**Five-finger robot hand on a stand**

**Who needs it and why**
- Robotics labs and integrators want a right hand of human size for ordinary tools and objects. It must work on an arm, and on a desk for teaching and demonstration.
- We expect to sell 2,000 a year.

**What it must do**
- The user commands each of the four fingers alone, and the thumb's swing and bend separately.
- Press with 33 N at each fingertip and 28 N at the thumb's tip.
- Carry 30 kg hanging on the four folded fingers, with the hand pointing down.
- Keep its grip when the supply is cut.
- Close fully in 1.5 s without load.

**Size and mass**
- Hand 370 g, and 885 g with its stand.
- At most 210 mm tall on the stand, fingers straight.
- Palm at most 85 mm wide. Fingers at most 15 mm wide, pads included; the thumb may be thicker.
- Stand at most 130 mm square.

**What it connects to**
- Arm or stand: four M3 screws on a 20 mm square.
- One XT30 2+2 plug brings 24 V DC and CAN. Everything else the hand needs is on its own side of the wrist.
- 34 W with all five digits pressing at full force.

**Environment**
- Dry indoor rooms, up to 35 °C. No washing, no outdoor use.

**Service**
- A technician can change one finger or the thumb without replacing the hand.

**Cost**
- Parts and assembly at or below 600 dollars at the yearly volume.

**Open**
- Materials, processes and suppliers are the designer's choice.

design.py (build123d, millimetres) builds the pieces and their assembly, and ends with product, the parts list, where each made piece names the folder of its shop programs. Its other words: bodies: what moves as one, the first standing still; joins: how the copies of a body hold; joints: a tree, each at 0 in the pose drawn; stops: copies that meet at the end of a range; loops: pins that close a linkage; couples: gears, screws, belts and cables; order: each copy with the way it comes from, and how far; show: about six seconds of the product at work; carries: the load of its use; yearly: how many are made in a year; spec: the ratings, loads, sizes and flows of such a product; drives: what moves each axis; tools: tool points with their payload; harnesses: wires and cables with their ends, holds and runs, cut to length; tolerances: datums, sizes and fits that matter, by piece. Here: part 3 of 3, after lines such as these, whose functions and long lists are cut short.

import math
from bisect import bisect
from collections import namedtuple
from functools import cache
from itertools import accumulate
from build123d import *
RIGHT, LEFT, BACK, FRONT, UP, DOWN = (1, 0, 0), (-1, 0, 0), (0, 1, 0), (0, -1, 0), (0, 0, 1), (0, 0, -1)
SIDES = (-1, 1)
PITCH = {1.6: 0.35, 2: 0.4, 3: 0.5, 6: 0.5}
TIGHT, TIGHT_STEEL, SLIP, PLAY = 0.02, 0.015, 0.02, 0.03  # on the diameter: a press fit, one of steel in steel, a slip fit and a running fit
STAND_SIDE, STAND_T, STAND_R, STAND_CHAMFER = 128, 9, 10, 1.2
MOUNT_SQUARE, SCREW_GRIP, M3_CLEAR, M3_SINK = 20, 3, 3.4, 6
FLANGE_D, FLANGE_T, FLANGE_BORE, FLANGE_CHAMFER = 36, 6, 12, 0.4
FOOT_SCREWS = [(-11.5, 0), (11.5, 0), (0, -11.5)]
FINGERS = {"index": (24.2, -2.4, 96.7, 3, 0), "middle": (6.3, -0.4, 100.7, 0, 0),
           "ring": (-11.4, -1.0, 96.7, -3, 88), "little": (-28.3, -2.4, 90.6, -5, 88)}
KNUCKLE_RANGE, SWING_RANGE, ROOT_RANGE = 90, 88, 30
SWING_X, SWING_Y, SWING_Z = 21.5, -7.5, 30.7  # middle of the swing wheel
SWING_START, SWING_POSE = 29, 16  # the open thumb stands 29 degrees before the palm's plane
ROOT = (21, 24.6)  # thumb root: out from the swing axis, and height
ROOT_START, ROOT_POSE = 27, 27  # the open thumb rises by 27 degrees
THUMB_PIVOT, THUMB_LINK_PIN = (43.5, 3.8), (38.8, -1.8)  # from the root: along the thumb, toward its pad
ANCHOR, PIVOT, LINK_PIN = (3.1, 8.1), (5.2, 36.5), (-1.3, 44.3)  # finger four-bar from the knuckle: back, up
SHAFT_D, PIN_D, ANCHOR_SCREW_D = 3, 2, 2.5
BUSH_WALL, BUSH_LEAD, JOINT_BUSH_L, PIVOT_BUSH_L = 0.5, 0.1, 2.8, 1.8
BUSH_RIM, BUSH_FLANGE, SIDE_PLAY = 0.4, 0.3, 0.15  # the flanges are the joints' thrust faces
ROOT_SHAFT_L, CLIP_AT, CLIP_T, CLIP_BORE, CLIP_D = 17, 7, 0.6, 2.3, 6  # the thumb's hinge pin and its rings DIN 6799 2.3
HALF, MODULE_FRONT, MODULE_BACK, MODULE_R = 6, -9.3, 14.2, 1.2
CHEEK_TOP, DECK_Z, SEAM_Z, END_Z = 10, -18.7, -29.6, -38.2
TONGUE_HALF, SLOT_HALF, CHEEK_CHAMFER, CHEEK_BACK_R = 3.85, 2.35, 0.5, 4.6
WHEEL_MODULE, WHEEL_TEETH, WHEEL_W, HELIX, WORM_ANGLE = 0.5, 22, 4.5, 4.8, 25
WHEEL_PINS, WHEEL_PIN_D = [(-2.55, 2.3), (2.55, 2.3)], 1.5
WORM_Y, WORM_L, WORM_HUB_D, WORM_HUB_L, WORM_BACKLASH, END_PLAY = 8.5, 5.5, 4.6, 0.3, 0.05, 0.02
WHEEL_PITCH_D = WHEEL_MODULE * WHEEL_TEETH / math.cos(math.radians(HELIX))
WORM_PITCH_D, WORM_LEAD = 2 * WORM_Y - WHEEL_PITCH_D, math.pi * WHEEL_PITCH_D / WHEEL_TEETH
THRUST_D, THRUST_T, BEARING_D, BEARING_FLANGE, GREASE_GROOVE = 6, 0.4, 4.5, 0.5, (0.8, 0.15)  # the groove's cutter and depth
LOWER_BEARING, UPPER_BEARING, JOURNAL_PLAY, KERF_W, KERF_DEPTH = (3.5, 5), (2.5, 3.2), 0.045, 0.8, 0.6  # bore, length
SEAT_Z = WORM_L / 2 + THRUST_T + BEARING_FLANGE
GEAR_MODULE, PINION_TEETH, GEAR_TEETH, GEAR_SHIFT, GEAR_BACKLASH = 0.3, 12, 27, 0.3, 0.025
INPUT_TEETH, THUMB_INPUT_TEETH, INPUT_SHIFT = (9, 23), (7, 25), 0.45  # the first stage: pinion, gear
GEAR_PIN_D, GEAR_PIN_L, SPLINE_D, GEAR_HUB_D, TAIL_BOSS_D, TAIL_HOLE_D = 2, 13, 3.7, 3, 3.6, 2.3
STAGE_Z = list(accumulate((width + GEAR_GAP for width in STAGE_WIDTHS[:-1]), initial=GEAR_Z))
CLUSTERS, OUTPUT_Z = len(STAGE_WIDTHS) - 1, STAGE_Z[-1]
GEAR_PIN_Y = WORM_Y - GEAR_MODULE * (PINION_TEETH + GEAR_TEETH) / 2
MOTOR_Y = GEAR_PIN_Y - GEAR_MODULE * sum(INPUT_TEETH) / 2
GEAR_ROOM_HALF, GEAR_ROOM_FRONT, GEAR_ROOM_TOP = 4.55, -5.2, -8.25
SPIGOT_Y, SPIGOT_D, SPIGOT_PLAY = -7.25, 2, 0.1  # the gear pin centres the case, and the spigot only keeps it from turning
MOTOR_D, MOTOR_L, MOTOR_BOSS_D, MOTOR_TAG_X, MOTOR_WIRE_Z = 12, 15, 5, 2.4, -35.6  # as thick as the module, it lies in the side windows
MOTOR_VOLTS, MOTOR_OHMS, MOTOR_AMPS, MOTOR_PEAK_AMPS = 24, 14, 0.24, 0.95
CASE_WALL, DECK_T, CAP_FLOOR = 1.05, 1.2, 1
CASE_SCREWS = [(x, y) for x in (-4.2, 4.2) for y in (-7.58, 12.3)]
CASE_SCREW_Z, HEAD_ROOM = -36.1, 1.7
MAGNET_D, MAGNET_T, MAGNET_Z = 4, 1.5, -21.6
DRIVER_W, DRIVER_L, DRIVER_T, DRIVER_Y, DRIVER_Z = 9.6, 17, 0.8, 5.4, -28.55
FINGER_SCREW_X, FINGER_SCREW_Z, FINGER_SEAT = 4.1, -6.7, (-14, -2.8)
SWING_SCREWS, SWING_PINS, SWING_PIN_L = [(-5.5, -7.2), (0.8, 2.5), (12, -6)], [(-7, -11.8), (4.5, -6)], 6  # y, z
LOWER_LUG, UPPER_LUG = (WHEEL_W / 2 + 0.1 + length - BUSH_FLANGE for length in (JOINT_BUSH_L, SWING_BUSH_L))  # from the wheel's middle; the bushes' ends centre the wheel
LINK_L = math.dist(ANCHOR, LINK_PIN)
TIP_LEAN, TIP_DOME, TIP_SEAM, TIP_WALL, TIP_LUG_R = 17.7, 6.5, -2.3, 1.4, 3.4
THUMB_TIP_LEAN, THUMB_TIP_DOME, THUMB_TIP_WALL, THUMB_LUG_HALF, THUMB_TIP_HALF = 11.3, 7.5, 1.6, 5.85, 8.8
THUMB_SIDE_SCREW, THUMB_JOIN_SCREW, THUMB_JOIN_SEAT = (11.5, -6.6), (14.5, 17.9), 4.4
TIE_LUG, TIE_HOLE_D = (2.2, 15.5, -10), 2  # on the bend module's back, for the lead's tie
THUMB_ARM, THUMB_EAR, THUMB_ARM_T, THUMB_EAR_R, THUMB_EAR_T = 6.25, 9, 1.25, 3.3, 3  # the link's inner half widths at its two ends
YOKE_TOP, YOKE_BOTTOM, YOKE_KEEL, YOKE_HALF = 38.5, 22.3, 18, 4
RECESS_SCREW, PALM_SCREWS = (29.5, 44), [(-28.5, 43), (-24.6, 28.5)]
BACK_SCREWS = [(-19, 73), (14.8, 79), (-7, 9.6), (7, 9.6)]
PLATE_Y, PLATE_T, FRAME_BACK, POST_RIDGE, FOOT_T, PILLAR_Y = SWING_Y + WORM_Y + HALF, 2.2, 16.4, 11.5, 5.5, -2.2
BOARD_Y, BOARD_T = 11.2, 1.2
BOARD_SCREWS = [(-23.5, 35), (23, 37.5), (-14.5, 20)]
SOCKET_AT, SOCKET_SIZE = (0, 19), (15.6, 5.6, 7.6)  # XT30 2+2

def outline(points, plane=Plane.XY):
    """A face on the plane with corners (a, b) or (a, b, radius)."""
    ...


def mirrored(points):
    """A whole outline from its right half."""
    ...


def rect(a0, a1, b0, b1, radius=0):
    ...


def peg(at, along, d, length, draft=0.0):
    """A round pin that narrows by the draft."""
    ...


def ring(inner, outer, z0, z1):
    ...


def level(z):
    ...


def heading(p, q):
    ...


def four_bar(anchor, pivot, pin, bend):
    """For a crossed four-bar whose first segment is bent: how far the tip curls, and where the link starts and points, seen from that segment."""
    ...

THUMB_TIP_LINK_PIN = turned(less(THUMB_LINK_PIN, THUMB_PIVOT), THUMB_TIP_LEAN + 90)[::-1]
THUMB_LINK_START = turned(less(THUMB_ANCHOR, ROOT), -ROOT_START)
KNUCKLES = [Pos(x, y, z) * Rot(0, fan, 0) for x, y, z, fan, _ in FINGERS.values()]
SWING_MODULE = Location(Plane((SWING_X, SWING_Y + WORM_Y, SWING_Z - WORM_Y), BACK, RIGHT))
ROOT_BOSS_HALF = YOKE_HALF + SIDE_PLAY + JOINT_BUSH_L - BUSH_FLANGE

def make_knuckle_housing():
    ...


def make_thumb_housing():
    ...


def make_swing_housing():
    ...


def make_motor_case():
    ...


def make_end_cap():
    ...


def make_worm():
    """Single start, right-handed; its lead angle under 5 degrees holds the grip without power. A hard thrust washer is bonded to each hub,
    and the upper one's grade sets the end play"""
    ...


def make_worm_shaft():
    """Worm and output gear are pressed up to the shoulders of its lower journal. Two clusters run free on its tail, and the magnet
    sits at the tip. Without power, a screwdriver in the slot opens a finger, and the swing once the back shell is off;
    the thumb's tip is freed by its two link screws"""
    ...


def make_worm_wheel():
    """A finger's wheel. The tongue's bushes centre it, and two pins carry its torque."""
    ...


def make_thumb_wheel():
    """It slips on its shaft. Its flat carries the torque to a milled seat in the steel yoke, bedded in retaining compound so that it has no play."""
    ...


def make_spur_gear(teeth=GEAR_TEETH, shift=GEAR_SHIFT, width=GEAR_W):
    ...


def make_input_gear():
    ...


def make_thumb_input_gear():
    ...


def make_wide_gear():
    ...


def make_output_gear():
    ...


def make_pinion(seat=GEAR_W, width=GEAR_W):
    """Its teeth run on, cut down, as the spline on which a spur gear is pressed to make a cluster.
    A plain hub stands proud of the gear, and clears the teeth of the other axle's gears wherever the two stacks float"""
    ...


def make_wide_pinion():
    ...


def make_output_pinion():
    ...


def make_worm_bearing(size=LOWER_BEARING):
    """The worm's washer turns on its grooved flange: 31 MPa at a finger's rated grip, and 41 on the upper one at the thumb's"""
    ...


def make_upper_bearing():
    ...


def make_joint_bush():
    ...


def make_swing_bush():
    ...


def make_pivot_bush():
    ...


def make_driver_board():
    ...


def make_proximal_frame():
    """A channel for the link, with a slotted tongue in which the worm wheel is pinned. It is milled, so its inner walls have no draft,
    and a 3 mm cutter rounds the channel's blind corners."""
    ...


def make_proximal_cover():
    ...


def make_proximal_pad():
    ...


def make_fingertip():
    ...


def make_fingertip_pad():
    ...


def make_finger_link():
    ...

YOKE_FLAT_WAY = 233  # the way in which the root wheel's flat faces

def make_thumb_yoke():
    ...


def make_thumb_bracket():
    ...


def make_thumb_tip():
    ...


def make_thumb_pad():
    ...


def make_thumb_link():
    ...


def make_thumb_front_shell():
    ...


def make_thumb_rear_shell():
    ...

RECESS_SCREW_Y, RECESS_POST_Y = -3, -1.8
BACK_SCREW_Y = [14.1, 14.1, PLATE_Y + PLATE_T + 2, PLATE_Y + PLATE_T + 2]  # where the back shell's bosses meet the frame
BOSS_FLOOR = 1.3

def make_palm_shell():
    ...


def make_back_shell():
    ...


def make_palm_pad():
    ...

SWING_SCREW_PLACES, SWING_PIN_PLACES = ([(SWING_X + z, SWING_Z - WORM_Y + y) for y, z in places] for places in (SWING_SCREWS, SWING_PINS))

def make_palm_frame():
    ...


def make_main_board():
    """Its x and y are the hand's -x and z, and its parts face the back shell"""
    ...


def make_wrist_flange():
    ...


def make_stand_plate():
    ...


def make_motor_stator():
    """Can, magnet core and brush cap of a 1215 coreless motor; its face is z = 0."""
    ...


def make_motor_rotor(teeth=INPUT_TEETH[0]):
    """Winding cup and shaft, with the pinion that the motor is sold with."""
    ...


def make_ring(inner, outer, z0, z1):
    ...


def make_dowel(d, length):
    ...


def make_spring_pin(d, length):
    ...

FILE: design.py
def make_root_shaft():
    with BuildPart() as shaft:
        add(Pos(0, 0, -ROOT_SHAFT_L / 2) * make_dowel(SHAFT_D, ROOT_SHAFT_L))
        add([ring(CLIP_BORE, CLIP_D, s * CLIP_AT, s * (CLIP_AT + CLIP_T + 0.04)) for s in SIDES], mode=Mode.SUBTRACT)
    return shaft.part


def make_clip():
    """Its mouth faces +y."""
    with BuildPart() as clip:
        add(ring(CLIP_BORE, CLIP_D, 0, CLIP_T))
        extrude(outline(mirrored([(0.97, 0), (0.97, 1.2), (1.5, CLIP_D / 2)])), CLIP_T, mode=Mode.SUBTRACT)
    return clip.part


ANCHOR_SHOULDER, ANCHOR_THREAD = 14, 1.5


def make_anchor_screw():
    """A shoulder screw, M2; its shoulder seats on z = 0."""
    with BuildPart() as screw:
        add(Pos(0, 0, ANCHOR_SHOULDER) * make_screw(2, ANCHOR_SHOULDER + ANCHOR_THREAD, 4, 1.4, key=1.5))
        add(peg((0, 0, 0), UP, ANCHOR_SCREW_D - PLAY, ANCHOR_SHOULDER))
    return screw.part


def make_screw(d, length, head_d, head_h, key=0.0, point=0.0):
    """A cap screw with a hexagon socket, or a pan head with a cross recess."""
    tip = point or 0.12 * d
    with BuildPart() as screw:
        revolve(outline([(0, -length), (0.1 * d if point else d / 2 - tip, -length), (d / 2, tip - length), (d / 2, 0), (head_d / 2, 0),
                         (head_d / 2, head_h, head_h * (0.1 if key else 0.55)), (0, head_h)], Plane.XZ), Axis.Z)
        with BuildSketch(level(head_h)):
            if key:
                RegularPolygon(key / 2, 6, major_radius=False)
            else:
                Rectangle(head_d * 0.55, d / 4)
                Rectangle(d / 4, head_d * 0.55)
        extrude(amount=-0.55 * head_h, mode=Mode.SUBTRACT)
    return screw.part


SOCKET_PINS = [(6.2, 1, 0.8), (6.2, -1, 0.8), (1, 0, 2), (-4, 0, 2)]  # CAN low, CAN high, ground, 24 V: x, y, diameter


def make_power_socket():
    width, height, depth = SOCKET_SIZE
    with BuildPart() as socket:
        extrude(outline(rect(-width / 2, width / 2, -height / 2, height / 2, 0.8)), depth)
        extrude(outline([(-7.2, -2.2, 2), (7.2, -2.2), (7.2, 2.2), (-7.2, 2.2, 2)], level(2)), depth, mode=Mode.SUBTRACT)
        add([peg((x, y, 2), UP, d, 4.5) for x, y, d in SOCKET_PINS])
    return socket.part


# ======== Where everything stands

HAND = Pos(0, 0, STAND_T)
ACROSS = Location(Plane.YZ)  # lays a part's z along a module's x
FLIP = Rot(180, 0, 0)


def facing(at, way):
    return Location(Plane(at, z_dir=way))


BENDS = [row[4] for row in FINGERS.values()]
CURLS = [four_bar(ANCHOR, PIVOT, LINK_PIN, bend) for bend in BENDS]
PROXIMALS = [HAND * knuckle * Rot(bend, 0, 0) for knuckle, bend in zip(KNUCKLES, BENDS)]
TIPS = [place * Pos(0, *PIVOT) * Rot(curl + TIP_LEAN, 0, 0) * Location(Plane((0, 0, 0), UP, BACK)) for place, (curl, _, _) in zip(PROXIMALS, CURLS)]
LINKS = [place * Pos(0, *start) * Rot(way, 0, 0) * ACROSS for place, (_, start, way) in zip(PROXIMALS, CURLS)]
FINGER_PINS = [place for link, proximal in zip(LINKS, PROXIMALS) for place in (link, proximal * Pos(0, *PIVOT) * ACROSS, link * Pos(LINK_L, 0, 0))]
YOKE = HAND * Pos(SWING_X, SWING_Y, 0) * Rot(0, 0, -SWING_START - SWING_POSE)
THUMB_ROOT = YOKE * Pos(ROOT[0], 0, ROOT[1]) * Rot(90, 0, 0)
THUMB = THUMB_ROOT * Rot(0, 0, ROOT_START + ROOT_POSE)
THUMB_CURL, THUMB_LINK_AT, THUMB_LINK_WAY = four_bar(THUMB_LINK_START, THUMB_PIVOT, THUMB_LINK_PIN, ROOT_POSE)
THUMB_TIP = THUMB * Pos(*THUMB_PIVOT) * Rot(0, 0, THUMB_CURL - THUMB_TIP_LEAN) * Rot(90, 0, 0)
THUMB_LINK = THUMB * Pos(*THUMB_LINK_AT) * Rot(0, 0, THUMB_LINK_WAY - heading(THUMB_LINK_START, THUMB_LINK_PIN)) * Pos(*THUMB_LINK_START).inverse()
THUMB_EARS = [THUMB_TIP * facing((THUMB_TIP_LINK_PIN[0], s * (THUMB_TIP_HALF + PIVOT_BUSH_L), THUMB_TIP_LINK_PIN[1]), (0, s, 0)) for s in SIDES]

AXES = [*FINGERS, "thumb root", "thumb swing"]
MODULES = [*(HAND * knuckle for knuckle in KNUCKLES), THUMB * Location(Plane((0, 0, 0), UP, LEFT)), HAND * SWING_MODULE]
WHEELS = [*(place * ACROSS for place in PROXIMALS), THUMB_ROOT * Rot(0, 0, YOKE_FLAT_WAY - 90), YOKE * Pos(0, 0, SWING_Z) * Rot(0, 0, -90)]
MOTORS = [module * Pos(0, MOTOR_Y, DECK_Z - DECK_T) for module in MODULES]
DRIVERS = [module * Location(Plane((0, DRIVER_Y, DRIVER_Z), LEFT, BACK)) for module in MODULES]
STAGES = [Pos(0, (GEAR_PIN_Y, WORM_Y)[k % 2], z) * Rot(0, 0, -90 if k in (2, 4) else 90) for k, z in enumerate(STAGE_Z)]
JOINT_BUSHES = [*(place * facing((s * TONGUE_HALF, 0, 0), (-s, 0, 0)) for place in PROXIMALS for s in SIDES),
                *(MODULES[4] * facing((s * ROOT_BOSS_HALF, 0, 0), (-s, 0, 0)) for s in SIDES),
                MODULES[5] * facing((-WORM_Y, WORM_Y - LOWER_LUG, 0), BACK)]
PIVOT_BUSHES = [*(tip * facing((0, s * TONGUE_HALF, 0), (0, -s, 0)) for tip in TIPS for s in SIDES),
                *(THUMB * facing((*THUMB_PIVOT, s * THUMB_LUG_HALF), (0, 0, -s)) for s in SIDES), *(ear * FLIP * Pos(0, 0, BUSH_FLANGE) for ear in THUMB_EARS)]
BOARD = HAND * Location(Plane((0, BOARD_Y, 0), LEFT, BACK))


def worm_in_mesh(module, wheel):
    """The worm, turned so that its groove takes the wheel's nearest tooth."""
    toward = (wheel.inverse() * module * Pos(0, WORM_Y, 0)).position
    tooth = (math.floor(heading((0, 0), tuple(toward)) * WHEEL_TEETH / 360) + 0.5) * 360 / WHEEL_TEETH
    at = (module.inverse() * wheel * Rot(0, 0, tooth) * Pos(WHEEL_PITCH_D / 2, 0, 0)).position
    return module * Pos(0, WORM_Y, 0) * Rot(0, 0, heading((0, WORM_Y), tuple(at)) - 360 * at.Z / WORM_LEAD)


if __name__ == "__main__":
    knuckle_housing, motor_case, end_cap, driver_board = make_knuckle_housing(), make_motor_case(), make_end_cap(), make_driver_board()
    worm, worm_shaft, worm_wheel, spur_gear, pinion = make_worm(), make_worm_shaft(), make_worm_wheel(), make_spur_gear(), make_pinion()
    proximal_frame, proximal_cover, proximal_pad = make_proximal_frame(), make_proximal_cover(), make_proximal_pad()
    fingertip, fingertip_pad, finger_link = make_fingertip(), make_fingertip_pad(), make_finger_link()
    input_gear, wide_gear, output_gear, wide_pinion, output_pinion = make_input_gear(), make_wide_gear(), make_output_gear(), make_wide_pinion(), make_output_pinion()
    worm_bearing, upper_bearing, joint_bush, pivot_bush = make_worm_bearing(), make_upper_bearing(), make_joint_bush(), make_pivot_bush()
    motor_stator, motor_rotor, thumb_wheel = make_motor_stator(), make_motor_rotor(), make_thumb_wheel()
    magnet, thrust_washer = make_ring(GEAR_PIN_D + 0.04, MAGNET_D, 0, MAGNET_T), make_ring(SHAFT_D + 0.06, THRUST_D, 0, THRUST_T)
    gear_pin, finger_pin, wheel_pin = make_dowel(GEAR_PIN_D, GEAR_PIN_L), make_dowel(PIN_D, 12), make_spring_pin(WHEEL_PIN_D, 8)
    knuckle_shaft, swing_shaft, swing_pin, clip = make_dowel(SHAFT_D, 12), make_dowel(SHAFT_D, 16), make_spring_pin(PIN_D, SWING_PIN_L), make_clip()
    case_screw, wrist_screw = make_screw(1.6, 20, 3, 1.6, key=1.5), make_screw(3, 8, 5.5, 3, key=2.5)
    frame_screw, swing_screw, ear_screw = (make_screw(2, length, 4, 1.6) for length in (5, 6, 4))
    thumb_screw, join_screw, palm_screw = make_screw(1.6, 4, 3.2, 1.3), make_screw(1.6, 10, 3, 1.33, point=1.28), make_screw(2.2, 9.5, 4.2, 1.83, point=1.76)

    assembly = Compound(children=[
        Location() * make_stand_plate(),  # Stand plate-1
        HAND * make_wrist_flange(),  # Wrist flange-1
        HAND * make_palm_frame(),  # Palm frame-1
        HAND * make_palm_shell(),  # Palm shell-1
        HAND * make_back_shell(),  # Back shell-1
        HAND * make_palm_pad(),  # Palm pad-1
        BOARD * make_main_board(),  # Main board-1
        BOARD * Pos(*SOCKET_AT, BOARD_T) * make_power_socket(),  # Power socket-1
        *[place * knuckle_housing for place in MODULES[:4]],  # Knuckle housing
        MODULES[4] * make_thumb_housing(),  # Thumb housing-1
        MODULES[5] * make_swing_housing(),  # Swing housing-1
        *[place * motor_case for place in MODULES],  # Motor case
        *[place * end_cap for place in (*MODULES[:4], MODULES[5])],  # End cap
        MODULES[4] * make_thumb_bracket(),  # Thumb bracket-1
        *[place * motor_stator for place in (*MOTORS[:4], MOTORS[5])],  # Motor stator
        *[place * Rot(0, 0, 90) * motor_rotor for place in (*MOTORS[:4], MOTORS[5])],  # Motor rotor
        MOTORS[4] * make_motor_stator(),  # Thumb motor stator-1
        MOTORS[4] * Rot(0, 0, 90) * make_motor_rotor(THUMB_INPUT_TEETH[0]),  # Thumb motor rotor-1
        *[place * STAGES[0] * input_gear for place in (*MODULES[:4], MODULES[5])],  # Input gear
        MODULES[4] * STAGES[0] * make_thumb_input_gear(),  # Thumb input gear-1
        *[place * stage * spur_gear for place in MODULES for stage in STAGES[1:-2]],  # Spur gear
        *[place * STAGES[-2] * wide_gear for place in MODULES],  # Wide gear
        *[place * STAGES[-1] * output_gear for place in MODULES],  # Output gear
        *[place * stage * pinion for place in MODULES for stage in STAGES[:-3]],  # Pinion
        *[place * STAGES[-3] * wide_pinion for place in MODULES],  # Wide pinion
        *[place * STAGES[-2] * output_pinion for place in MODULES],  # Output pinion
        *[place * Pos(0, GEAR_PIN_Y, DECK_Z - DECK_T + 0.1) * gear_pin for place in MODULES],  # Gear pin
        *[place * Pos(0, WORM_Y, 0) * worm_shaft for place in MODULES],  # Worm shaft
        *[worm_in_mesh(place, wheel) * worm for place, wheel in zip(MODULES, WHEELS)],  # Worm
        *[place * facing((0, WORM_Y, s * WORM_L / 2), (0, 0, s)) * thrust_washer for place in MODULES for s in SIDES],  # Thrust washer
        *[place * Pos(0, WORM_Y, -SEAT_Z) * FLIP * worm_bearing for place in MODULES],  # Worm bearing
        *[place * Pos(0, WORM_Y, SEAT_Z + END_PLAY) * upper_bearing for place in MODULES],  # Upper bearing
        *[place * Pos(0, WORM_Y, MAGNET_Z) * magnet for place in MODULES],  # Encoder magnet
        *[place * driver_board for place in DRIVERS],  # Driver board
        *[place * worm_wheel for place in WHEELS[:4]],  # Worm wheel
        *[place * thumb_wheel for place in WHEELS[4:]],  # Thumb wheel
        *[place * Pos(x, y, -4) * wheel_pin for place in WHEELS[:4] for x, y in WHEEL_PINS],  # Wheel pin
        *[place * joint_bush for place in JOINT_BUSHES],  # Joint bush
        MODULES[5] * facing((-WORM_Y, WORM_Y + UPPER_LUG, 0), FRONT) * make_swing_bush(),  # Swing bush-1
        *[place * pivot_bush for place in PIVOT_BUSHES],  # Pivot bush
        *[place * Pos(0, 0, -6) * knuckle_shaft for place in WHEELS[:4]],  # Knuckle shaft
        THUMB * make_root_shaft(),  # Root shaft-1
        *[THUMB * Pos(0, 0, z) * clip for z in (-CLIP_AT - CLIP_T, CLIP_AT)],  # Root clip
        *[HAND * facing((x, PLATE_Y - SWING_PIN_L / 2, z), BACK) * swing_pin for x, z in SWING_PIN_PLACES],  # Swing pin
        YOKE * Pos(0, 0, YOKE_TOP) * FLIP * swing_shaft,  # Swing shaft-1
        *[place * proximal_frame for place in PROXIMALS],  # Proximal frame
        *[place * proximal_cover for place in PROXIMALS],  # Proximal cover
        *[place * proximal_pad for place in PROXIMALS],  # Proximal pad
        *[place * fingertip for place in TIPS],  # Fingertip
        *[place * fingertip_pad for place in TIPS],  # Fingertip pad
        *[place * finger_link for place in LINKS],  # Finger link
        *[place * Pos(0, 0, -6) * finger_pin for place in FINGER_PINS],  # Finger pin
        YOKE * make_thumb_yoke(),  # Thumb yoke-1
        THUMB * make_thumb_front_shell(),  # Thumb front shell-1
        THUMB * make_thumb_rear_shell(),  # Thumb rear shell-1
        THUMB_LINK * make_thumb_link(),  # Thumb link-1
        THUMB_TIP * make_thumb_tip(),  # Thumb tip-1
        THUMB_TIP * make_thumb_pad(),  # Thumb pad-1
        THUMB * Pos(*THUMB_PIVOT, -8) * make_dowel(PIN_D, 16),  # Thumb pin-1
        THUMB * Pos(*THUMB_LINK_AT, -THUMB_ARM) * make_anchor_screw(),  # Anchor screw-1
        *[place * Pos(x, y, CASE_SCREW_Z) * FLIP * case_screw for place in MODULES for x, y in CASE_SCREWS],  # Case screw
        *[place * facing((s * FINGER_SCREW_X, MODULE_BACK + BOSS_FLOOR, FINGER_SCREW_Z), BACK) * frame_screw for place in MODULES[:4] for s in SIDES],  # Frame screw
        *[HAND * facing((x, BOARD_Y + BOARD_T, z), BACK) * frame_screw for x, z in BOARD_SCREWS],  # Frame screw
        *[HAND * facing((x, y + BOSS_FLOOR, z), BACK) * frame_screw for (x, z), y in zip(BACK_SCREWS, BACK_SCREW_Y)],  # Frame screw
        HAND * facing((RECESS_SCREW[0], RECESS_SCREW_Y, RECESS_SCREW[1]), FRONT) * frame_screw,  # Frame screw
        *[HAND * facing((x, PLATE_Y + PLATE_T, z), BACK) * swing_screw for x, z in SWING_SCREW_PLACES],  # Swing screw
        *[HAND * facing((x, PILLAR_Y + BOSS_FLOOR, z), BACK) * palm_screw for x, z in PALM_SCREWS],  # Palm screw
        *[place * ear_screw for place in THUMB_EARS],  # Link screw
        *[THUMB * facing((*THUMB_SIDE_SCREW, s * (HALF + 1)), (0, 0, s)) * thumb_screw for s in SIDES],  # Thumb screw
        THUMB * Pos(*THUMB_JOIN_SCREW, THUMB_JOIN_SEAT) * join_screw,  # Shell screw-1
        *[HAND * Pos(x, y, FLANGE_T - SCREW_GRIP + 0.2) * FLIP * wrist_screw for x, y in FOOT_SCREWS],  # Wrist screw
        *[HAND * Pos(a * MOUNT_SQUARE / 2, b * MOUNT_SQUARE / 2, -SCREW_GRIP) * FLIP * wrist_screw for a in SIDES for b in SIDES],  # Wrist screw
    ])


# ======== The product


def at(place, *point):
    return [round(v, 4) for v in (place * Pos(*point) if point else place).position]


def way(place, direction, length=1):
    return [round(v * length, 6) for v in (place * Pos(*direction)).position - place.position]


def some(name, k, each):
    """The copies of a piece that belong to module or digit k."""
    return [f"{name}-{k * each + i + 1}" for i in range(each)]


def put(copies, place, direction, travel):
    return {"put": copies if isinstance(copies, list) else [copies], "from": way(place, direction), "travel": travel}


def hinge(name, on, moves, place, axis, span=None):
    return {"name": name, "type": "hinge", "on": on, "moves": moves, "at": at(place), "axis": way(place, axis), **({"range": span} if span else {})}


bodies, joins, joints, stops, loops, couples, drives, order, harnesses = {"palm": ["Palm frame-1"]}, [], [], [], [], [], [], [], []
HOUSINGS = [*some("Knuckle housing", 0, 4), "Thumb housing-1", "Swing housing-1"]

CAPS = [*some("End cap", 0, 4), "Thumb bracket-1", "End cap-5"]
STATORS, ROTORS, INPUT_GEARS = ([*some(piece, 0, 4), f"Thumb {piece.lower()}-1", f"{piece}-5"] for piece in ("Motor stator", "Motor rotor", "Input gear"))
WORM_WHEELS = [*some("Worm wheel", 0, 4), *some("Thumb wheel", 0, 2)]
HOUSING_BUSHES = {"thumb root": some("Joint bush", 4, 2), "thumb swing": ["Joint bush-11", "Swing bush-1"]}

# Fingers: a driven knuckle, and a middle joint that follows through the crossed link
for k, (name, bend) in enumerate(zip(FINGERS, BENDS)):
    n, pins, bushes = k + 1, some("Finger pin", k, 3), some("Pivot bush", k, 2)
    frame, tip, shaft = f"Proximal frame-{n}", f"Fingertip-{n}", f"Knuckle shaft-{n}"
    hub = [*some("Joint bush", k, 2), *some("Wheel pin", k, 2)]
    bodies[f"{name} proximal"] = [frame, f"Proximal cover-{n}", f"Proximal pad-{n}", WORM_WHEELS[k], *hub, pins[1]]
    bodies[f"{name} distal"] = [tip, f"Fingertip pad-{n}", pins[2], *bushes]
    bodies[f"{name} link"] = [f"Finger link-{n}"]
    joins += [[a, b, "press"] for a, b in ((shaft, HOUSINGS[k]), (pins[1], frame), *((b, tip) for b in bushes))]
    joins += [[a, b, "press"] for a in hub for b in (frame, WORM_WHEELS[k])]
    joins += [[a, b, "glue"] for a, b in ((pins[0], HOUSINGS[k]), (pins[2], tip), (f"Proximal cover-{n}", frame), (f"Proximal pad-{n}", frame))]
    joins.append([f"Fingertip pad-{n}", tip, "overmould"])
    joints += [hinge(name, "palm", f"{name} proximal", MODULES[k], RIGHT, [-bend, KNUCKLE_RANGE - bend]),
               hinge(f"{name} middle joint", f"{name} proximal", f"{name} distal", TIPS[k], BACK),
               hinge(f"{name} anchor", "palm", f"{name} link", LINKS[k], UP)]
    stops += [{"joint": name, "at": end - bend, "between": [frame, HOUSINGS[k]]} for end in (0, KNUCKLE_RANGE)]
    loops.append({"between": [f"{name} link", f"{name} distal"], "at": at(LINKS[k], LINK_L, 0, 0), "axis": way(LINKS[k], UP)})

# Thumb: the yoke swings; the bend module walks its worm round the wheel in the yoke, and the link curls the tip
bodies["thumb yoke"] = ["Thumb yoke-1", "Thumb wheel-1", "Thumb wheel-2", "Root shaft-1", *some("Root clip", 0, 2), "Swing shaft-1"]
bodies["thumb proximal"] = ["Thumb housing-1", "Motor case-5", "Thumb bracket-1", STATORS[4], "Gear pin-5", "Driver board-5", "Thumb front shell-1",
                            "Thumb rear shell-1", "Shell screw-1", "Worm bearing-5", "Upper bearing-5", *some("Thumb screw", 0, 2), *some("Case screw", 4, 4),
                            *some("Joint bush", 4, 2), *some("Pivot bush", 4, 2)]
bodies["thumb distal"] = ["Thumb tip-1", "Thumb pad-1", "Thumb pin-1", *some("Pivot bush", 5, 2), *some("Link screw", 0, 2)]
bodies["thumb link"] = ["Thumb link-1", "Anchor screw-1"]
joins += [[a, b, "press"] for a, b in (("Swing shaft-1", "Thumb yoke-1"), ("Thumb pin-1", "Thumb tip-1"), *((bush, "Thumb bracket-1") for bush in some("Pivot bush", 4, 2)))]
joins += [[pin, piece, "press"] for pin in some("Swing pin", 0, 2) for piece in ("Swing housing-1", "Palm frame-1")]
joins += [*([wheel, "Thumb yoke-1", "glue"] for wheel in WORM_WHEELS[4:]), *([copy, "Root shaft-1", "snap"] for copy in some("Root clip", 0, 2))]
joins += [["Thumb pad-1", "Thumb tip-1", "overmould"], ["Palm pad-1", "Palm shell-1", "snap"], ["Power socket-1", "Main board-1", "solder"]]
joints += [hinge("thumb swing", "palm", "thumb yoke", WHEELS[5], DOWN, [-SWING_POSE, SWING_RANGE - SWING_POSE]),
           hinge("thumb root", "thumb yoke", "thumb proximal", THUMB, UP, [-ROOT_POSE, ROOT_RANGE - ROOT_POSE]),
           hinge("thumb tip joint", "thumb proximal", "thumb distal", THUMB * Pos(*THUMB_PIVOT), UP),
           hinge("thumb anchor", "thumb yoke", "thumb link", THUMB * Pos(*THUMB_LINK_AT), UP)]
stops += [*({"joint": "thumb swing", "at": end - SWING_POSE, "between": ["Thumb yoke-1", "Swing housing-1"]} for end in (0, SWING_RANGE)),
          *({"joint": "thumb root", "at": end - ROOT_POSE, "between": ["Thumb housing-1", "Thumb yoke-1"]} for end in (0, ROOT_RANGE))]
loops.append({"between": ["thumb link", "thumb distal"], "at": at(THUMB_LINK, *THUMB_LINK_PIN), "axis": way(THUMB, UP)})

# Servo modules: a spur stage of 23:9, five of 27:12 and the worm stage of 22 give 3242:1, at 23% efficiency (95% a spur stage, 31% for the worm,
# hard steel in the mesh and bronze bearings, with a lithium grease with MoS2: friction 0.08). The motor's 1.28 mN m lasting (0.24 A, 0.8 W),
# 5.3 mN m at 0.95 A (reached with a hot winding too) and 40,000 rpm are 0.95 N m, 4 N m and 74 degrees a second at the joint.
# The thumb's root begins with 25:7: 4531:1, and so 1.33 N m, 5.5 N m and 53 degrees a second.
# Through the links, 33 N at a fingertip asks 2.9 N m and 28 N at the thumb 4.4 N m, only while a grip tightens: then the worm holds it without current.
# That takes 0.71 and 0.75 A, and is still reached at a friction of 0.11. Each axis's current is set on test so that it gives no more than its peak.
# The wheels are case-hardened like their worms, which slide slowly enough for that. The wheels' brass plate and the worms' manganese phosphate
# keep the flanks from scuffing while each pair is run in, in its own housing and under rising load
for k, (name, module, housing, cap) in enumerate(zip(AXES, MODULES, HOUSINGS, CAPS)):
    n, slow = k + 1, name == "thumb root"
    stator, rotor, carrier = STATORS[k], ROTORS[k], "thumb proximal" if slow else "palm"
    gears = [INPUT_GEARS[k], *some("Spur gear", k, CLUSTERS - 2), f"Wide gear-{n}", f"Output gear-{n}"]
    pinions = [*some("Pinion", k, CLUSTERS - 2), f"Wide pinion-{n}", f"Output pinion-{n}"]
    bushes, washers = HOUSING_BUSHES.get(name, []), some("Thrust washer", k, 2)
    shaft, worm_copy, bearing, upper, pin, case, board, magnet_copy = (f"{piece}-{n}" for piece in (
        "Worm shaft", "Worm", "Worm bearing", "Upper bearing", "Gear pin", "Motor case", "Driver board", "Encoder magnet"))
    ratios = [b / a for a, b in (THUMB_INPUT_TEETH if slow else INPUT_TEETH, *[(PINION_TEETH, GEAR_TEETH)] * CLUSTERS)]
    rating = {"rated": 1.33, "peak": 4.85, "speed": 51} if slow else {"rated": 0.93, "peak": 3.4, "speed": 73}
    train = [f"{name} rotor", *(f"{name} cluster {i + 1}" for i in range(CLUSTERS)), f"{name} worm"]
    for stage, copies, place in zip(train, ([rotor], *zip(gears, pinions), [shaft, worm_copy, *washers, gears[-1], magnet_copy]), (MOTORS[k], *(module * s for s in STAGES))):
        bodies[stage] = list(copies)
        joints.append(hinge(stage, carrier, stage, place, UP))
    couples.append({"follows": train[-1], "drive": name, "ratio": WHEEL_TEETH if slow else -WHEEL_TEETH, "between": [worm_copy, WORM_WHEELS[k]]})
    couples += [{"follows": train[i], "drive": train[i + 1], "ratio": -ratios[i], "between": [[rotor, *pinions][i], gears[i]]} for i in range(CLUSTERS, -1, -1)]
    drives.append({"joint": name, "by": [stator, rotor], **rating})
    joins += [[a, b, "press"] for a, b in (*zip(gears, [*pinions, shaft]), (worm_copy, shaft), *((r, housing) for r in (bearing, upper, pin, *bushes)))]
    joins += [[stator, case, "glue"], [magnet_copy, shaft, "glue"], *([washer, worm_copy, "glue"] for washer in washers)]
    mouth, across = (RIGHT, BACK) if name == "thumb swing" else (FRONT, RIGHT)
    order += [{"group": stage, "steps": [{"put": [pinions[i]]}, put(gears[i], module, DOWN, 4)]} for i, stage in enumerate(train[1:-1])]
    order += [{"group": f"{name} motor", "steps": [{"put": [case]}, put([stator, rotor], module, DOWN, 16)]},
              {"group": train[-1], "steps": [{"put": [worm_copy]}, *(put(washer, module, (0, 0, s), 4) for washer, s in zip(washers, SIDES))]},
              {"group": f"{name} module", "steps": [
                  {"put": [housing]},
                  *(put(bush, module, [s * v for v in across], 6) for bush, s in zip(bushes, SIDES)),
                  *({"put": [copy], "path": [way(module, out, size[1] - BEARING_FLANGE + 0.2), way(module, mouth, 25)]}
                    for copy, out, size in ((bearing, UP, LOWER_BEARING), (upper, DOWN, UPPER_BEARING))),
                  put(pin, module, DOWN, 14), put(f"@{train[-1]}", module, mouth, 25), put(shaft, module, DOWN, 27), put(gears[-1], module, DOWN, 14),
                  *(put(f"@{stage}", module, DOWN, 14) for stage in train[-2:0:-1]),
                  put(f"@{name} motor", module, DOWN, 8), put(magnet_copy, module, DOWN, 18), put(board, module, DOWN, 18),
                  put(cap, module, DOWN, 12), put(some("Case screw", k, 4), module, DOWN, 36)]}]

# Each finger is pinned together, then pinned into its module
for k, name in enumerate(FINGERS):
    n, pins, proximal = k + 1, some("Finger pin", k, 3), PROXIMALS[k]
    order += [{"group": f"{name} tip", "steps": [
                  {"put": [f"Fingertip-{n}"]}, put(f"Fingertip pad-{n}", TIPS[k], DOWN, 10),
                  *(put(bush, TIPS[k], (0, s, 0), 6) for bush, s in zip(some("Pivot bush", k, 2), SIDES)),
                  put(f"Finger link-{n}", TIPS[k], DOWN, 12), put(pins[2], proximal, RIGHT, 14)]},
              {"group": f"{name} digit", "steps": [
                  {"put": [f"Proximal frame-{n}"]}, put(WORM_WHEELS[k], proximal, DOWN, 12),
                  *(put(bush, proximal, (s, 0, 0), 6) for bush, s in zip(some("Joint bush", k, 2), SIDES)), put(some("Wheel pin", k, 2), proximal, RIGHT, 12),
                  put(f"@{name} tip", proximal, (0, 0.2, 1), 46), put(pins[1], proximal, RIGHT, 14),
                  put(f"Proximal cover-{n}", proximal, BACK, 10), put(f"Proximal pad-{n}", proximal, FRONT, 45)]},
              {"group": f"{name} finger", "steps": [
                  {"put": [f"@{name} module"]}, put(f"@{name} digit", MODULES[k], FRONT, 25), put([f"Knuckle shaft-{n}", pins[0]], proximal, RIGHT, 14)]}]

# Screws in metal are locked by a dry nylon patch, which is safe beside the shells; those in plastic go in dry.
# The yoke is pinned to the swing module on the bench, and passed through the palm shell from behind.
# The thumb's root shaft slips in where it stands clear of the palm, and two rings keep it; there the thumb also comes off for service.
order += [
    {"group": "swing", "steps": [
        {"put": ["@thumb swing module"]}, put("Thumb wheel-2", HAND, FRONT, 14), put("Thumb yoke-1", YOKE, RIGHT, 16), put("Swing shaft-1", HAND, UP, 18),
        put(some("Swing pin", 0, 2), HAND, BACK, 8)]},
    {"group": "thumb tip", "steps": [{"put": ["Thumb tip-1"]}, put("Thumb pad-1", THUMB_TIP, DOWN, 12)]},
    {"group": "main board", "steps": [{"put": ["Main board-1"]}, put("Power socket-1", HAND, BACK, 10)]},
    {"group": "thumb", "steps": [
        {"put": ["@thumb root module"]}, *(put(bush, THUMB, (0, 0, s), 6) for bush, s in zip(some("Pivot bush", 4, 2), SIDES)),
        {"put": ["Thumb link-1"], "path": [way(THUMB, FRONT, 5), way(THUMB, RIGHT, 60)]}, put("@thumb tip", THUMB_TIP, RIGHT, 20), put("Thumb pin-1", THUMB, UP, 22),
        *(put(f"{piece}-{first + i}", ear, UP, 8) for piece, first in (("Pivot bush", 11), ("Link screw", 1)) for i, ear in enumerate(THUMB_EARS))]},
    {"group": "hand", "steps": [
        {"put": ["Palm shell-1"]}, put("Palm pad-1", HAND, FRONT, 10), {"put": ["@swing"], "path": [[0, 2.2, 0], way(YOKE, LEFT, 45)]},
        put("Palm frame-1", HAND, BACK, 35), put(some("Swing screw", 0, 3), HAND, BACK, 14),
        put(some("Palm screw", 0, 2), HAND, BACK, 28), put("Frame screw-16", HAND, FRONT, 22),
        put("Wrist flange-1", HAND, DOWN, 8), put(some("Wrist screw", 0, 3), HAND, DOWN, 14),
        *(put(f"@{name} finger", MODULES[k], UP, 45) for k, name in enumerate(FINGERS)), put(some("Frame screw", 0, 8), HAND, BACK, 10),
        put("@thumb", THUMB, RIGHT, 25), put("Thumb wheel-1", THUMB, FRONT, 18), put("Root shaft-1", THUMB, UP, 18),
        put(some("Root clip", 0, 2), THUMB, FRONT, 10), put("Anchor screw-1", THUMB, UP, 18), put("@main board", HAND, BACK, 12), put([f"Frame screw-{n}" for n in (9, 10, 11)], HAND, BACK, 14),
        {"put": ["Thumb rear shell-1"], "path": [way(THUMB, DOWN, 4), way(THUMB, (0.5, -0.3, -1), 30)]}, put("Thumb front shell-1", THUMB, UP, 30),
        put("Thumb screw-1", THUMB, DOWN, 12), put(["Thumb screw-2", "Shell screw-1"], THUMB, UP, 16),
        put("Back shell-1", HAND, BACK, 25), put([f"Frame screw-{n}" for n in (12, 13, 14, 15)], HAND, BACK, 16)]},
    {"put": ["Stand plate-1"]}, put("@hand", HAND, UP, 20), put([f"Wrist screw-{n}" for n in (4, 5, 6, 7)], HAND, DOWN, 22)]

# Rails: 24 V from the XT30 2+2 socket, through a 7 A fuse and the drives' switch; 3.3 V from a converter on the main board and a regulator on each driver board.
# Each motor hangs by two wires on the bridge of its driver board, which holds it to 0.95 A and reads its current, its temperature and the worm's angle.
# The main board's memory keeps the worms' turns; an axis that has lost them finds its metal stop at a quarter of the current.
# There is no stop button: the arm's stop takes the 24 V away, or a message opens the switch, and the worms hold.
# Each lead's way from its module to the main board, with free lengths. A finger's is plugged in from behind once the finger is screwed on
THUMB_HOLDS = {"thumb": {"tie": "Thumb housing-1", "at": at(MODULES[4], TIE_LUG[0] - 1.7, MODULE_BACK + 1.1, TIE_LUG[2]), "along": way(THUMB, LEFT)},
               "palm": {"tie": "Palm frame-1", "at": at(HAND, 7, PLATE_Y + 1, 46), "along": LEFT, "after": "Root shaft-1"}}
RUNS = {**{name: [["module", length, "main"]] for name, length in zip(FINGERS, (25, 29, 25, 19))},
        "thumb root": [["module", 20, "thumb"],
                       {"via": ["thumb", 52, at(YOKE, 5, 0, 40.6), at(HAND, 22, -4, 42), at(HAND, 20, 3.5, 45), "palm", 17, "main"], "cover": "white sleeve"}],
        "thumb swing": [["module", 30, at(HAND, -8, 1, 41), at(HAND, -15.5, 7, 44.5), "main"]]}
for k, (name, module) in enumerate(zip(AXES, MODULES)):
    board, moving = f"Driver board-{k + 1}", name == "thumb root"
    tags = {"on": STATORS[k], "by": "solder", "at": at(module, 0, MOTOR_Y + 0.15, MOTOR_WIRE_Z), "out": way(module, BACK),
            "row": way(module, LEFT), "pitch": 2 * MOTOR_TAG_X}
    harnesses += [
        {"name": f"{name} motor wires", "after": board, "ends": {"motor": tags, "bridge": {"board": board, "ref": "J2", "by": "solder", "out": way(module, FRONT)}},
         "runs": [["motor", 5.55, "bridge"]],
         "wires": [[net, f"motor.{pin}", f"bridge.{pin}", f"AWG30 flex {colour}", MOTOR_AMPS] for pin, net, colour in ((1, "MA", "red"), (2, "MB", "blue"))]},
        {"name": f"{name} lead", "after": "Frame screw-8" if name in FINGERS else board, "holds": THUMB_HOLDS if moving else {}, "runs": RUNS[name],
         "ends": {"module": {"board": board, "ref": "J1"},
                  "main": {"board": "Main board-1", "ref": f"J{k + 2}", "after": "Frame screw-9", "keyed": "by the lead's length"}},
         "wires": [[net, f"module.{pin}", f"main.{pin}", f"AWG30 flex {colour}", amps] for pin, (net, colour, amps) in enumerate(
             ((f"VM>VM{k + 1}", "red", MOTOR_AMPS), ("GND", "black", MOTOR_AMPS), ("CMD" + ">CMD5" * moving, "white", 0.01),
              ("REPLY" + ">REPLY5" * moving, "grey", 0.01)), 1)]}]

WHITE, PAINT, PAD, BRIGHT = "#f1f3f6 plastic", "#f1f3f6 paint", "#e6e9e6 rubber", "aluminium"
MADE = {"aluminium 6061-T6": {"Stand plate": "aluminium", "Wrist flange": "aluminium"},
        "aluminium 7075-T6": {"Proximal frame": PAINT},
        "aluminium A380": {"Palm frame": BRIGHT, "Knuckle housing": BRIGHT, "Thumb housing": BRIGHT, "Swing housing": BRIGHT, "Thumb bracket": BRIGHT,
                           "Motor case": BRIGHT, "Fingertip": PAINT, "Thumb tip": PAINT},
        "PC-ABS": dict.fromkeys(("Palm shell", "Back shell", "Proximal cover", "Thumb front shell", "Thumb rear shell"), WHITE),
        "PBT-GF30": {"End cap": "black plastic"},
        "silicone": dict.fromkeys(("Palm pad", "Proximal pad", "Fingertip pad", "Thumb pad"), PAD),
        "sintered stainless steel": {"Finger link": "stainless steel"},
        "alloy steel 42CrMo4": {"Worm shaft": "steel", "Thumb yoke": "nickel", "Thumb link": PAINT},
        "case-hardening steel 16MnCr5": {**dict.fromkeys(("Input gear", "Thumb input gear", "Spur gear", "Wide gear", "Output gear",
                                                          "Pinion", "Wide pinion", "Output pinion"), "steel"),
                                         "Worm": "blackened steel", "Worm wheel": "brass", "Thumb wheel": "brass"},
        "phosphor bronze": dict.fromkeys(("Worm bearing", "Upper bearing", "Joint bush", "Swing bush", "Pivot bush"), "bronze"),
        "FR4": dict.fromkeys(("Main board", "Driver board"), "green plastic")}
MOTOR = f"coreless DC motor 1215, {MOTOR_VOLTS} V, {MOTOR_OHMS} ohm, 40000 rpm, 9.8 mNm stall, winding 125 C, suppressed"
BOUGHT = {**{f"{motor} {part}": {"bought": f"{MOTOR}, with {teeth}-tooth pinion", "material": "steel", "finish": finish, "grams": grams}
             for motor, teeth in (("Motor", INPUT_TEETH[0]), ("Thumb motor", THUMB_INPUT_TEETH[0]))
             for part, finish, grams in (("stator", "nickel", 6.5), ("rotor", "copper", 1.2))},
          "Wheel pin": {"bought": "coiled spring pin ISO 8748 1.5 x 8", "material": "spring steel", "finish": "steel", "grams": 0.08},
          "Swing pin": {"bought": f"coiled spring pin ISO 8748 {PIN_D} x {SWING_PIN_L}", "material": "spring steel", "finish": "steel", "grams": 0.11},
          "Thrust washer": {"bought": f"hardened and lapped shim washer {SHAFT_D} x {THRUST_D} x {THRUST_T}, graded by 0.02", "material": "spring steel", "finish": "steel", "grams": 0.07},
          "Root shaft": {"bought": f"hardened and ground hinge pin {SHAFT_D} h6 x {ROOT_SHAFT_L}, two ring grooves", "material": "stainless steel 420", "finish": "steel", "grams": 0.89},
          "Gear pin": {"bought": f"hardened and ground pin {GEAR_PIN_D} h6 x {GEAR_PIN_L}", "material": "bearing steel 100Cr6", "finish": "steel", "grams": 0.32},
          "Anchor screw": {"bought": f"shoulder screw {ANCHOR_SCREW_D} x {ANCHOR_SHOULDER}, M2", "material": "stainless steel 420", "finish": "stainless steel", "grams": 0.68,
                           "threads": [{"male": True, "d": 2, "pitch": PITCH[2], "from": [0, 0, 0], "to": [0, 0, -ANCHOR_THREAD]}]},
          "Encoder magnet": {"bought": "diametric ring magnet 4 x 2 x 1.5", "material": "NdFeB", "finish": "nickel", "grams": 0.11},
          "Power socket": {"bought": "XT30 2+2 board socket, 15 A", "material": "PA6", "finish": "black plastic", "grams": 1.5},
          "Link screw": {"bought": "ISO7045 M2x4", "finish": "blackened steel"},
          **{piece: {"bought": f"hardened dowel pin ISO 8734 {d} x {length}", "material": "bearing steel 100Cr6", "finish": "steel", "grams": grams}
             for piece, d, length, grams in (("Finger pin", 2, 12, 0.29), ("Thumb pin", 2, 16, 0.39), ("Knuckle shaft", 3, 12, 0.66), ("Swing shaft", 3, 16, 0.88))},
          **{piece: {"bought": size} for piece, size in {
              "Case screw": "ISO4762 M1.6x20", "Wrist screw": "ISO4762 M3x8", "Root clip": f"DIN6799 {CLIP_BORE}",
              "Frame screw": "ISO7045 M2x5", "Swing screw": "ISO7045 M2x6", "Thumb screw": "ISO7045 M1.6x4", "Shell screw": "TAPPING 1.6x10",
              "Palm screw": "TAPPING 2.2x9.5"}.items()}}
OPEN = {**{name: -bend for name, bend in zip(FINGERS, BENDS)}, "thumb swing": -SWING_POSE, "thumb root": -ROOT_POSE}

product = {
    "name": "Five-finger dexterous robot hand on its stand",
    "yearly": 2000,
    "pieces": {**{piece: {"folder": piece.lower().replace(" ", "_"), "material": material, "finish": finish}
                  for material, pieces in MADE.items() for piece, finish in pieces.items()}, **BOUGHT},
    "bodies": bodies, "joins": joins, "joints": joints, "stops": stops, "loops": loops, "couples": couples, "drives": drives,
    "tools": [*({"on": f"Fingertip pad-{k + 1}", "at": at(tip, 31, 0, -7.4), "payload_kg": 3.36} for k, tip in enumerate(TIPS)),
              {"on": "Thumb pad-1", "at": at(THUMB_TIP, 34, 0, -7.4), "payload_kg": 2.85}],
    "carries": [{"on": some("Proximal frame", 0, 4), "newtons": 300}],  # in use all four are folded and the hand points down
    "harnesses": harnesses, "order": order,
    "tolerances": {piece: {"datums": [[HALF - 0.7, 0, DECK_Z], [0, WORM_Y, -SEAT_Z - 0.7]],
                           "features": [{"at": hole, "position": 0.06} for hole in ([0, GEAR_PIN_Y, GEAR_ROOM_TOP + 0.8], [0, SPIGOT_Y, DECK_Z + 1], axle)]}
                   for piece, axle in (("Knuckle housing", [HALF - 1, 0, 0]), ("Thumb housing", [HALF - 1, 0, 0]),
                                       ("Swing housing", [-WORM_Y, WORM_Y + UPPER_LUG - 1, 0]))},
    "show": [{"move": OPEN, "seconds": 1.3},
             {"move": {"index": 48, "thumb swing": 33, "thumb root": -5}, "seconds": 0.8},
             {"move": OPEN, "seconds": 0.8},
             {"move": {"index": 42, "middle": 42, "ring": -40, "little": -36, "thumb swing": 70, "thumb root": -15}, "seconds": 1.3},
             {"move": OPEN, "seconds": 1.3},
             {"move": {"index": 88, "middle": 88, "ring": 0, "little": 0, "thumb swing": 0, "thumb root": 0}, "seconds": 1.3},
             {"move": {"index": 0, "middle": 0}, "seconds": 1.3}],
    "spec": {"grams": 370 + 515, "volts": 24, "watts": 34},
}
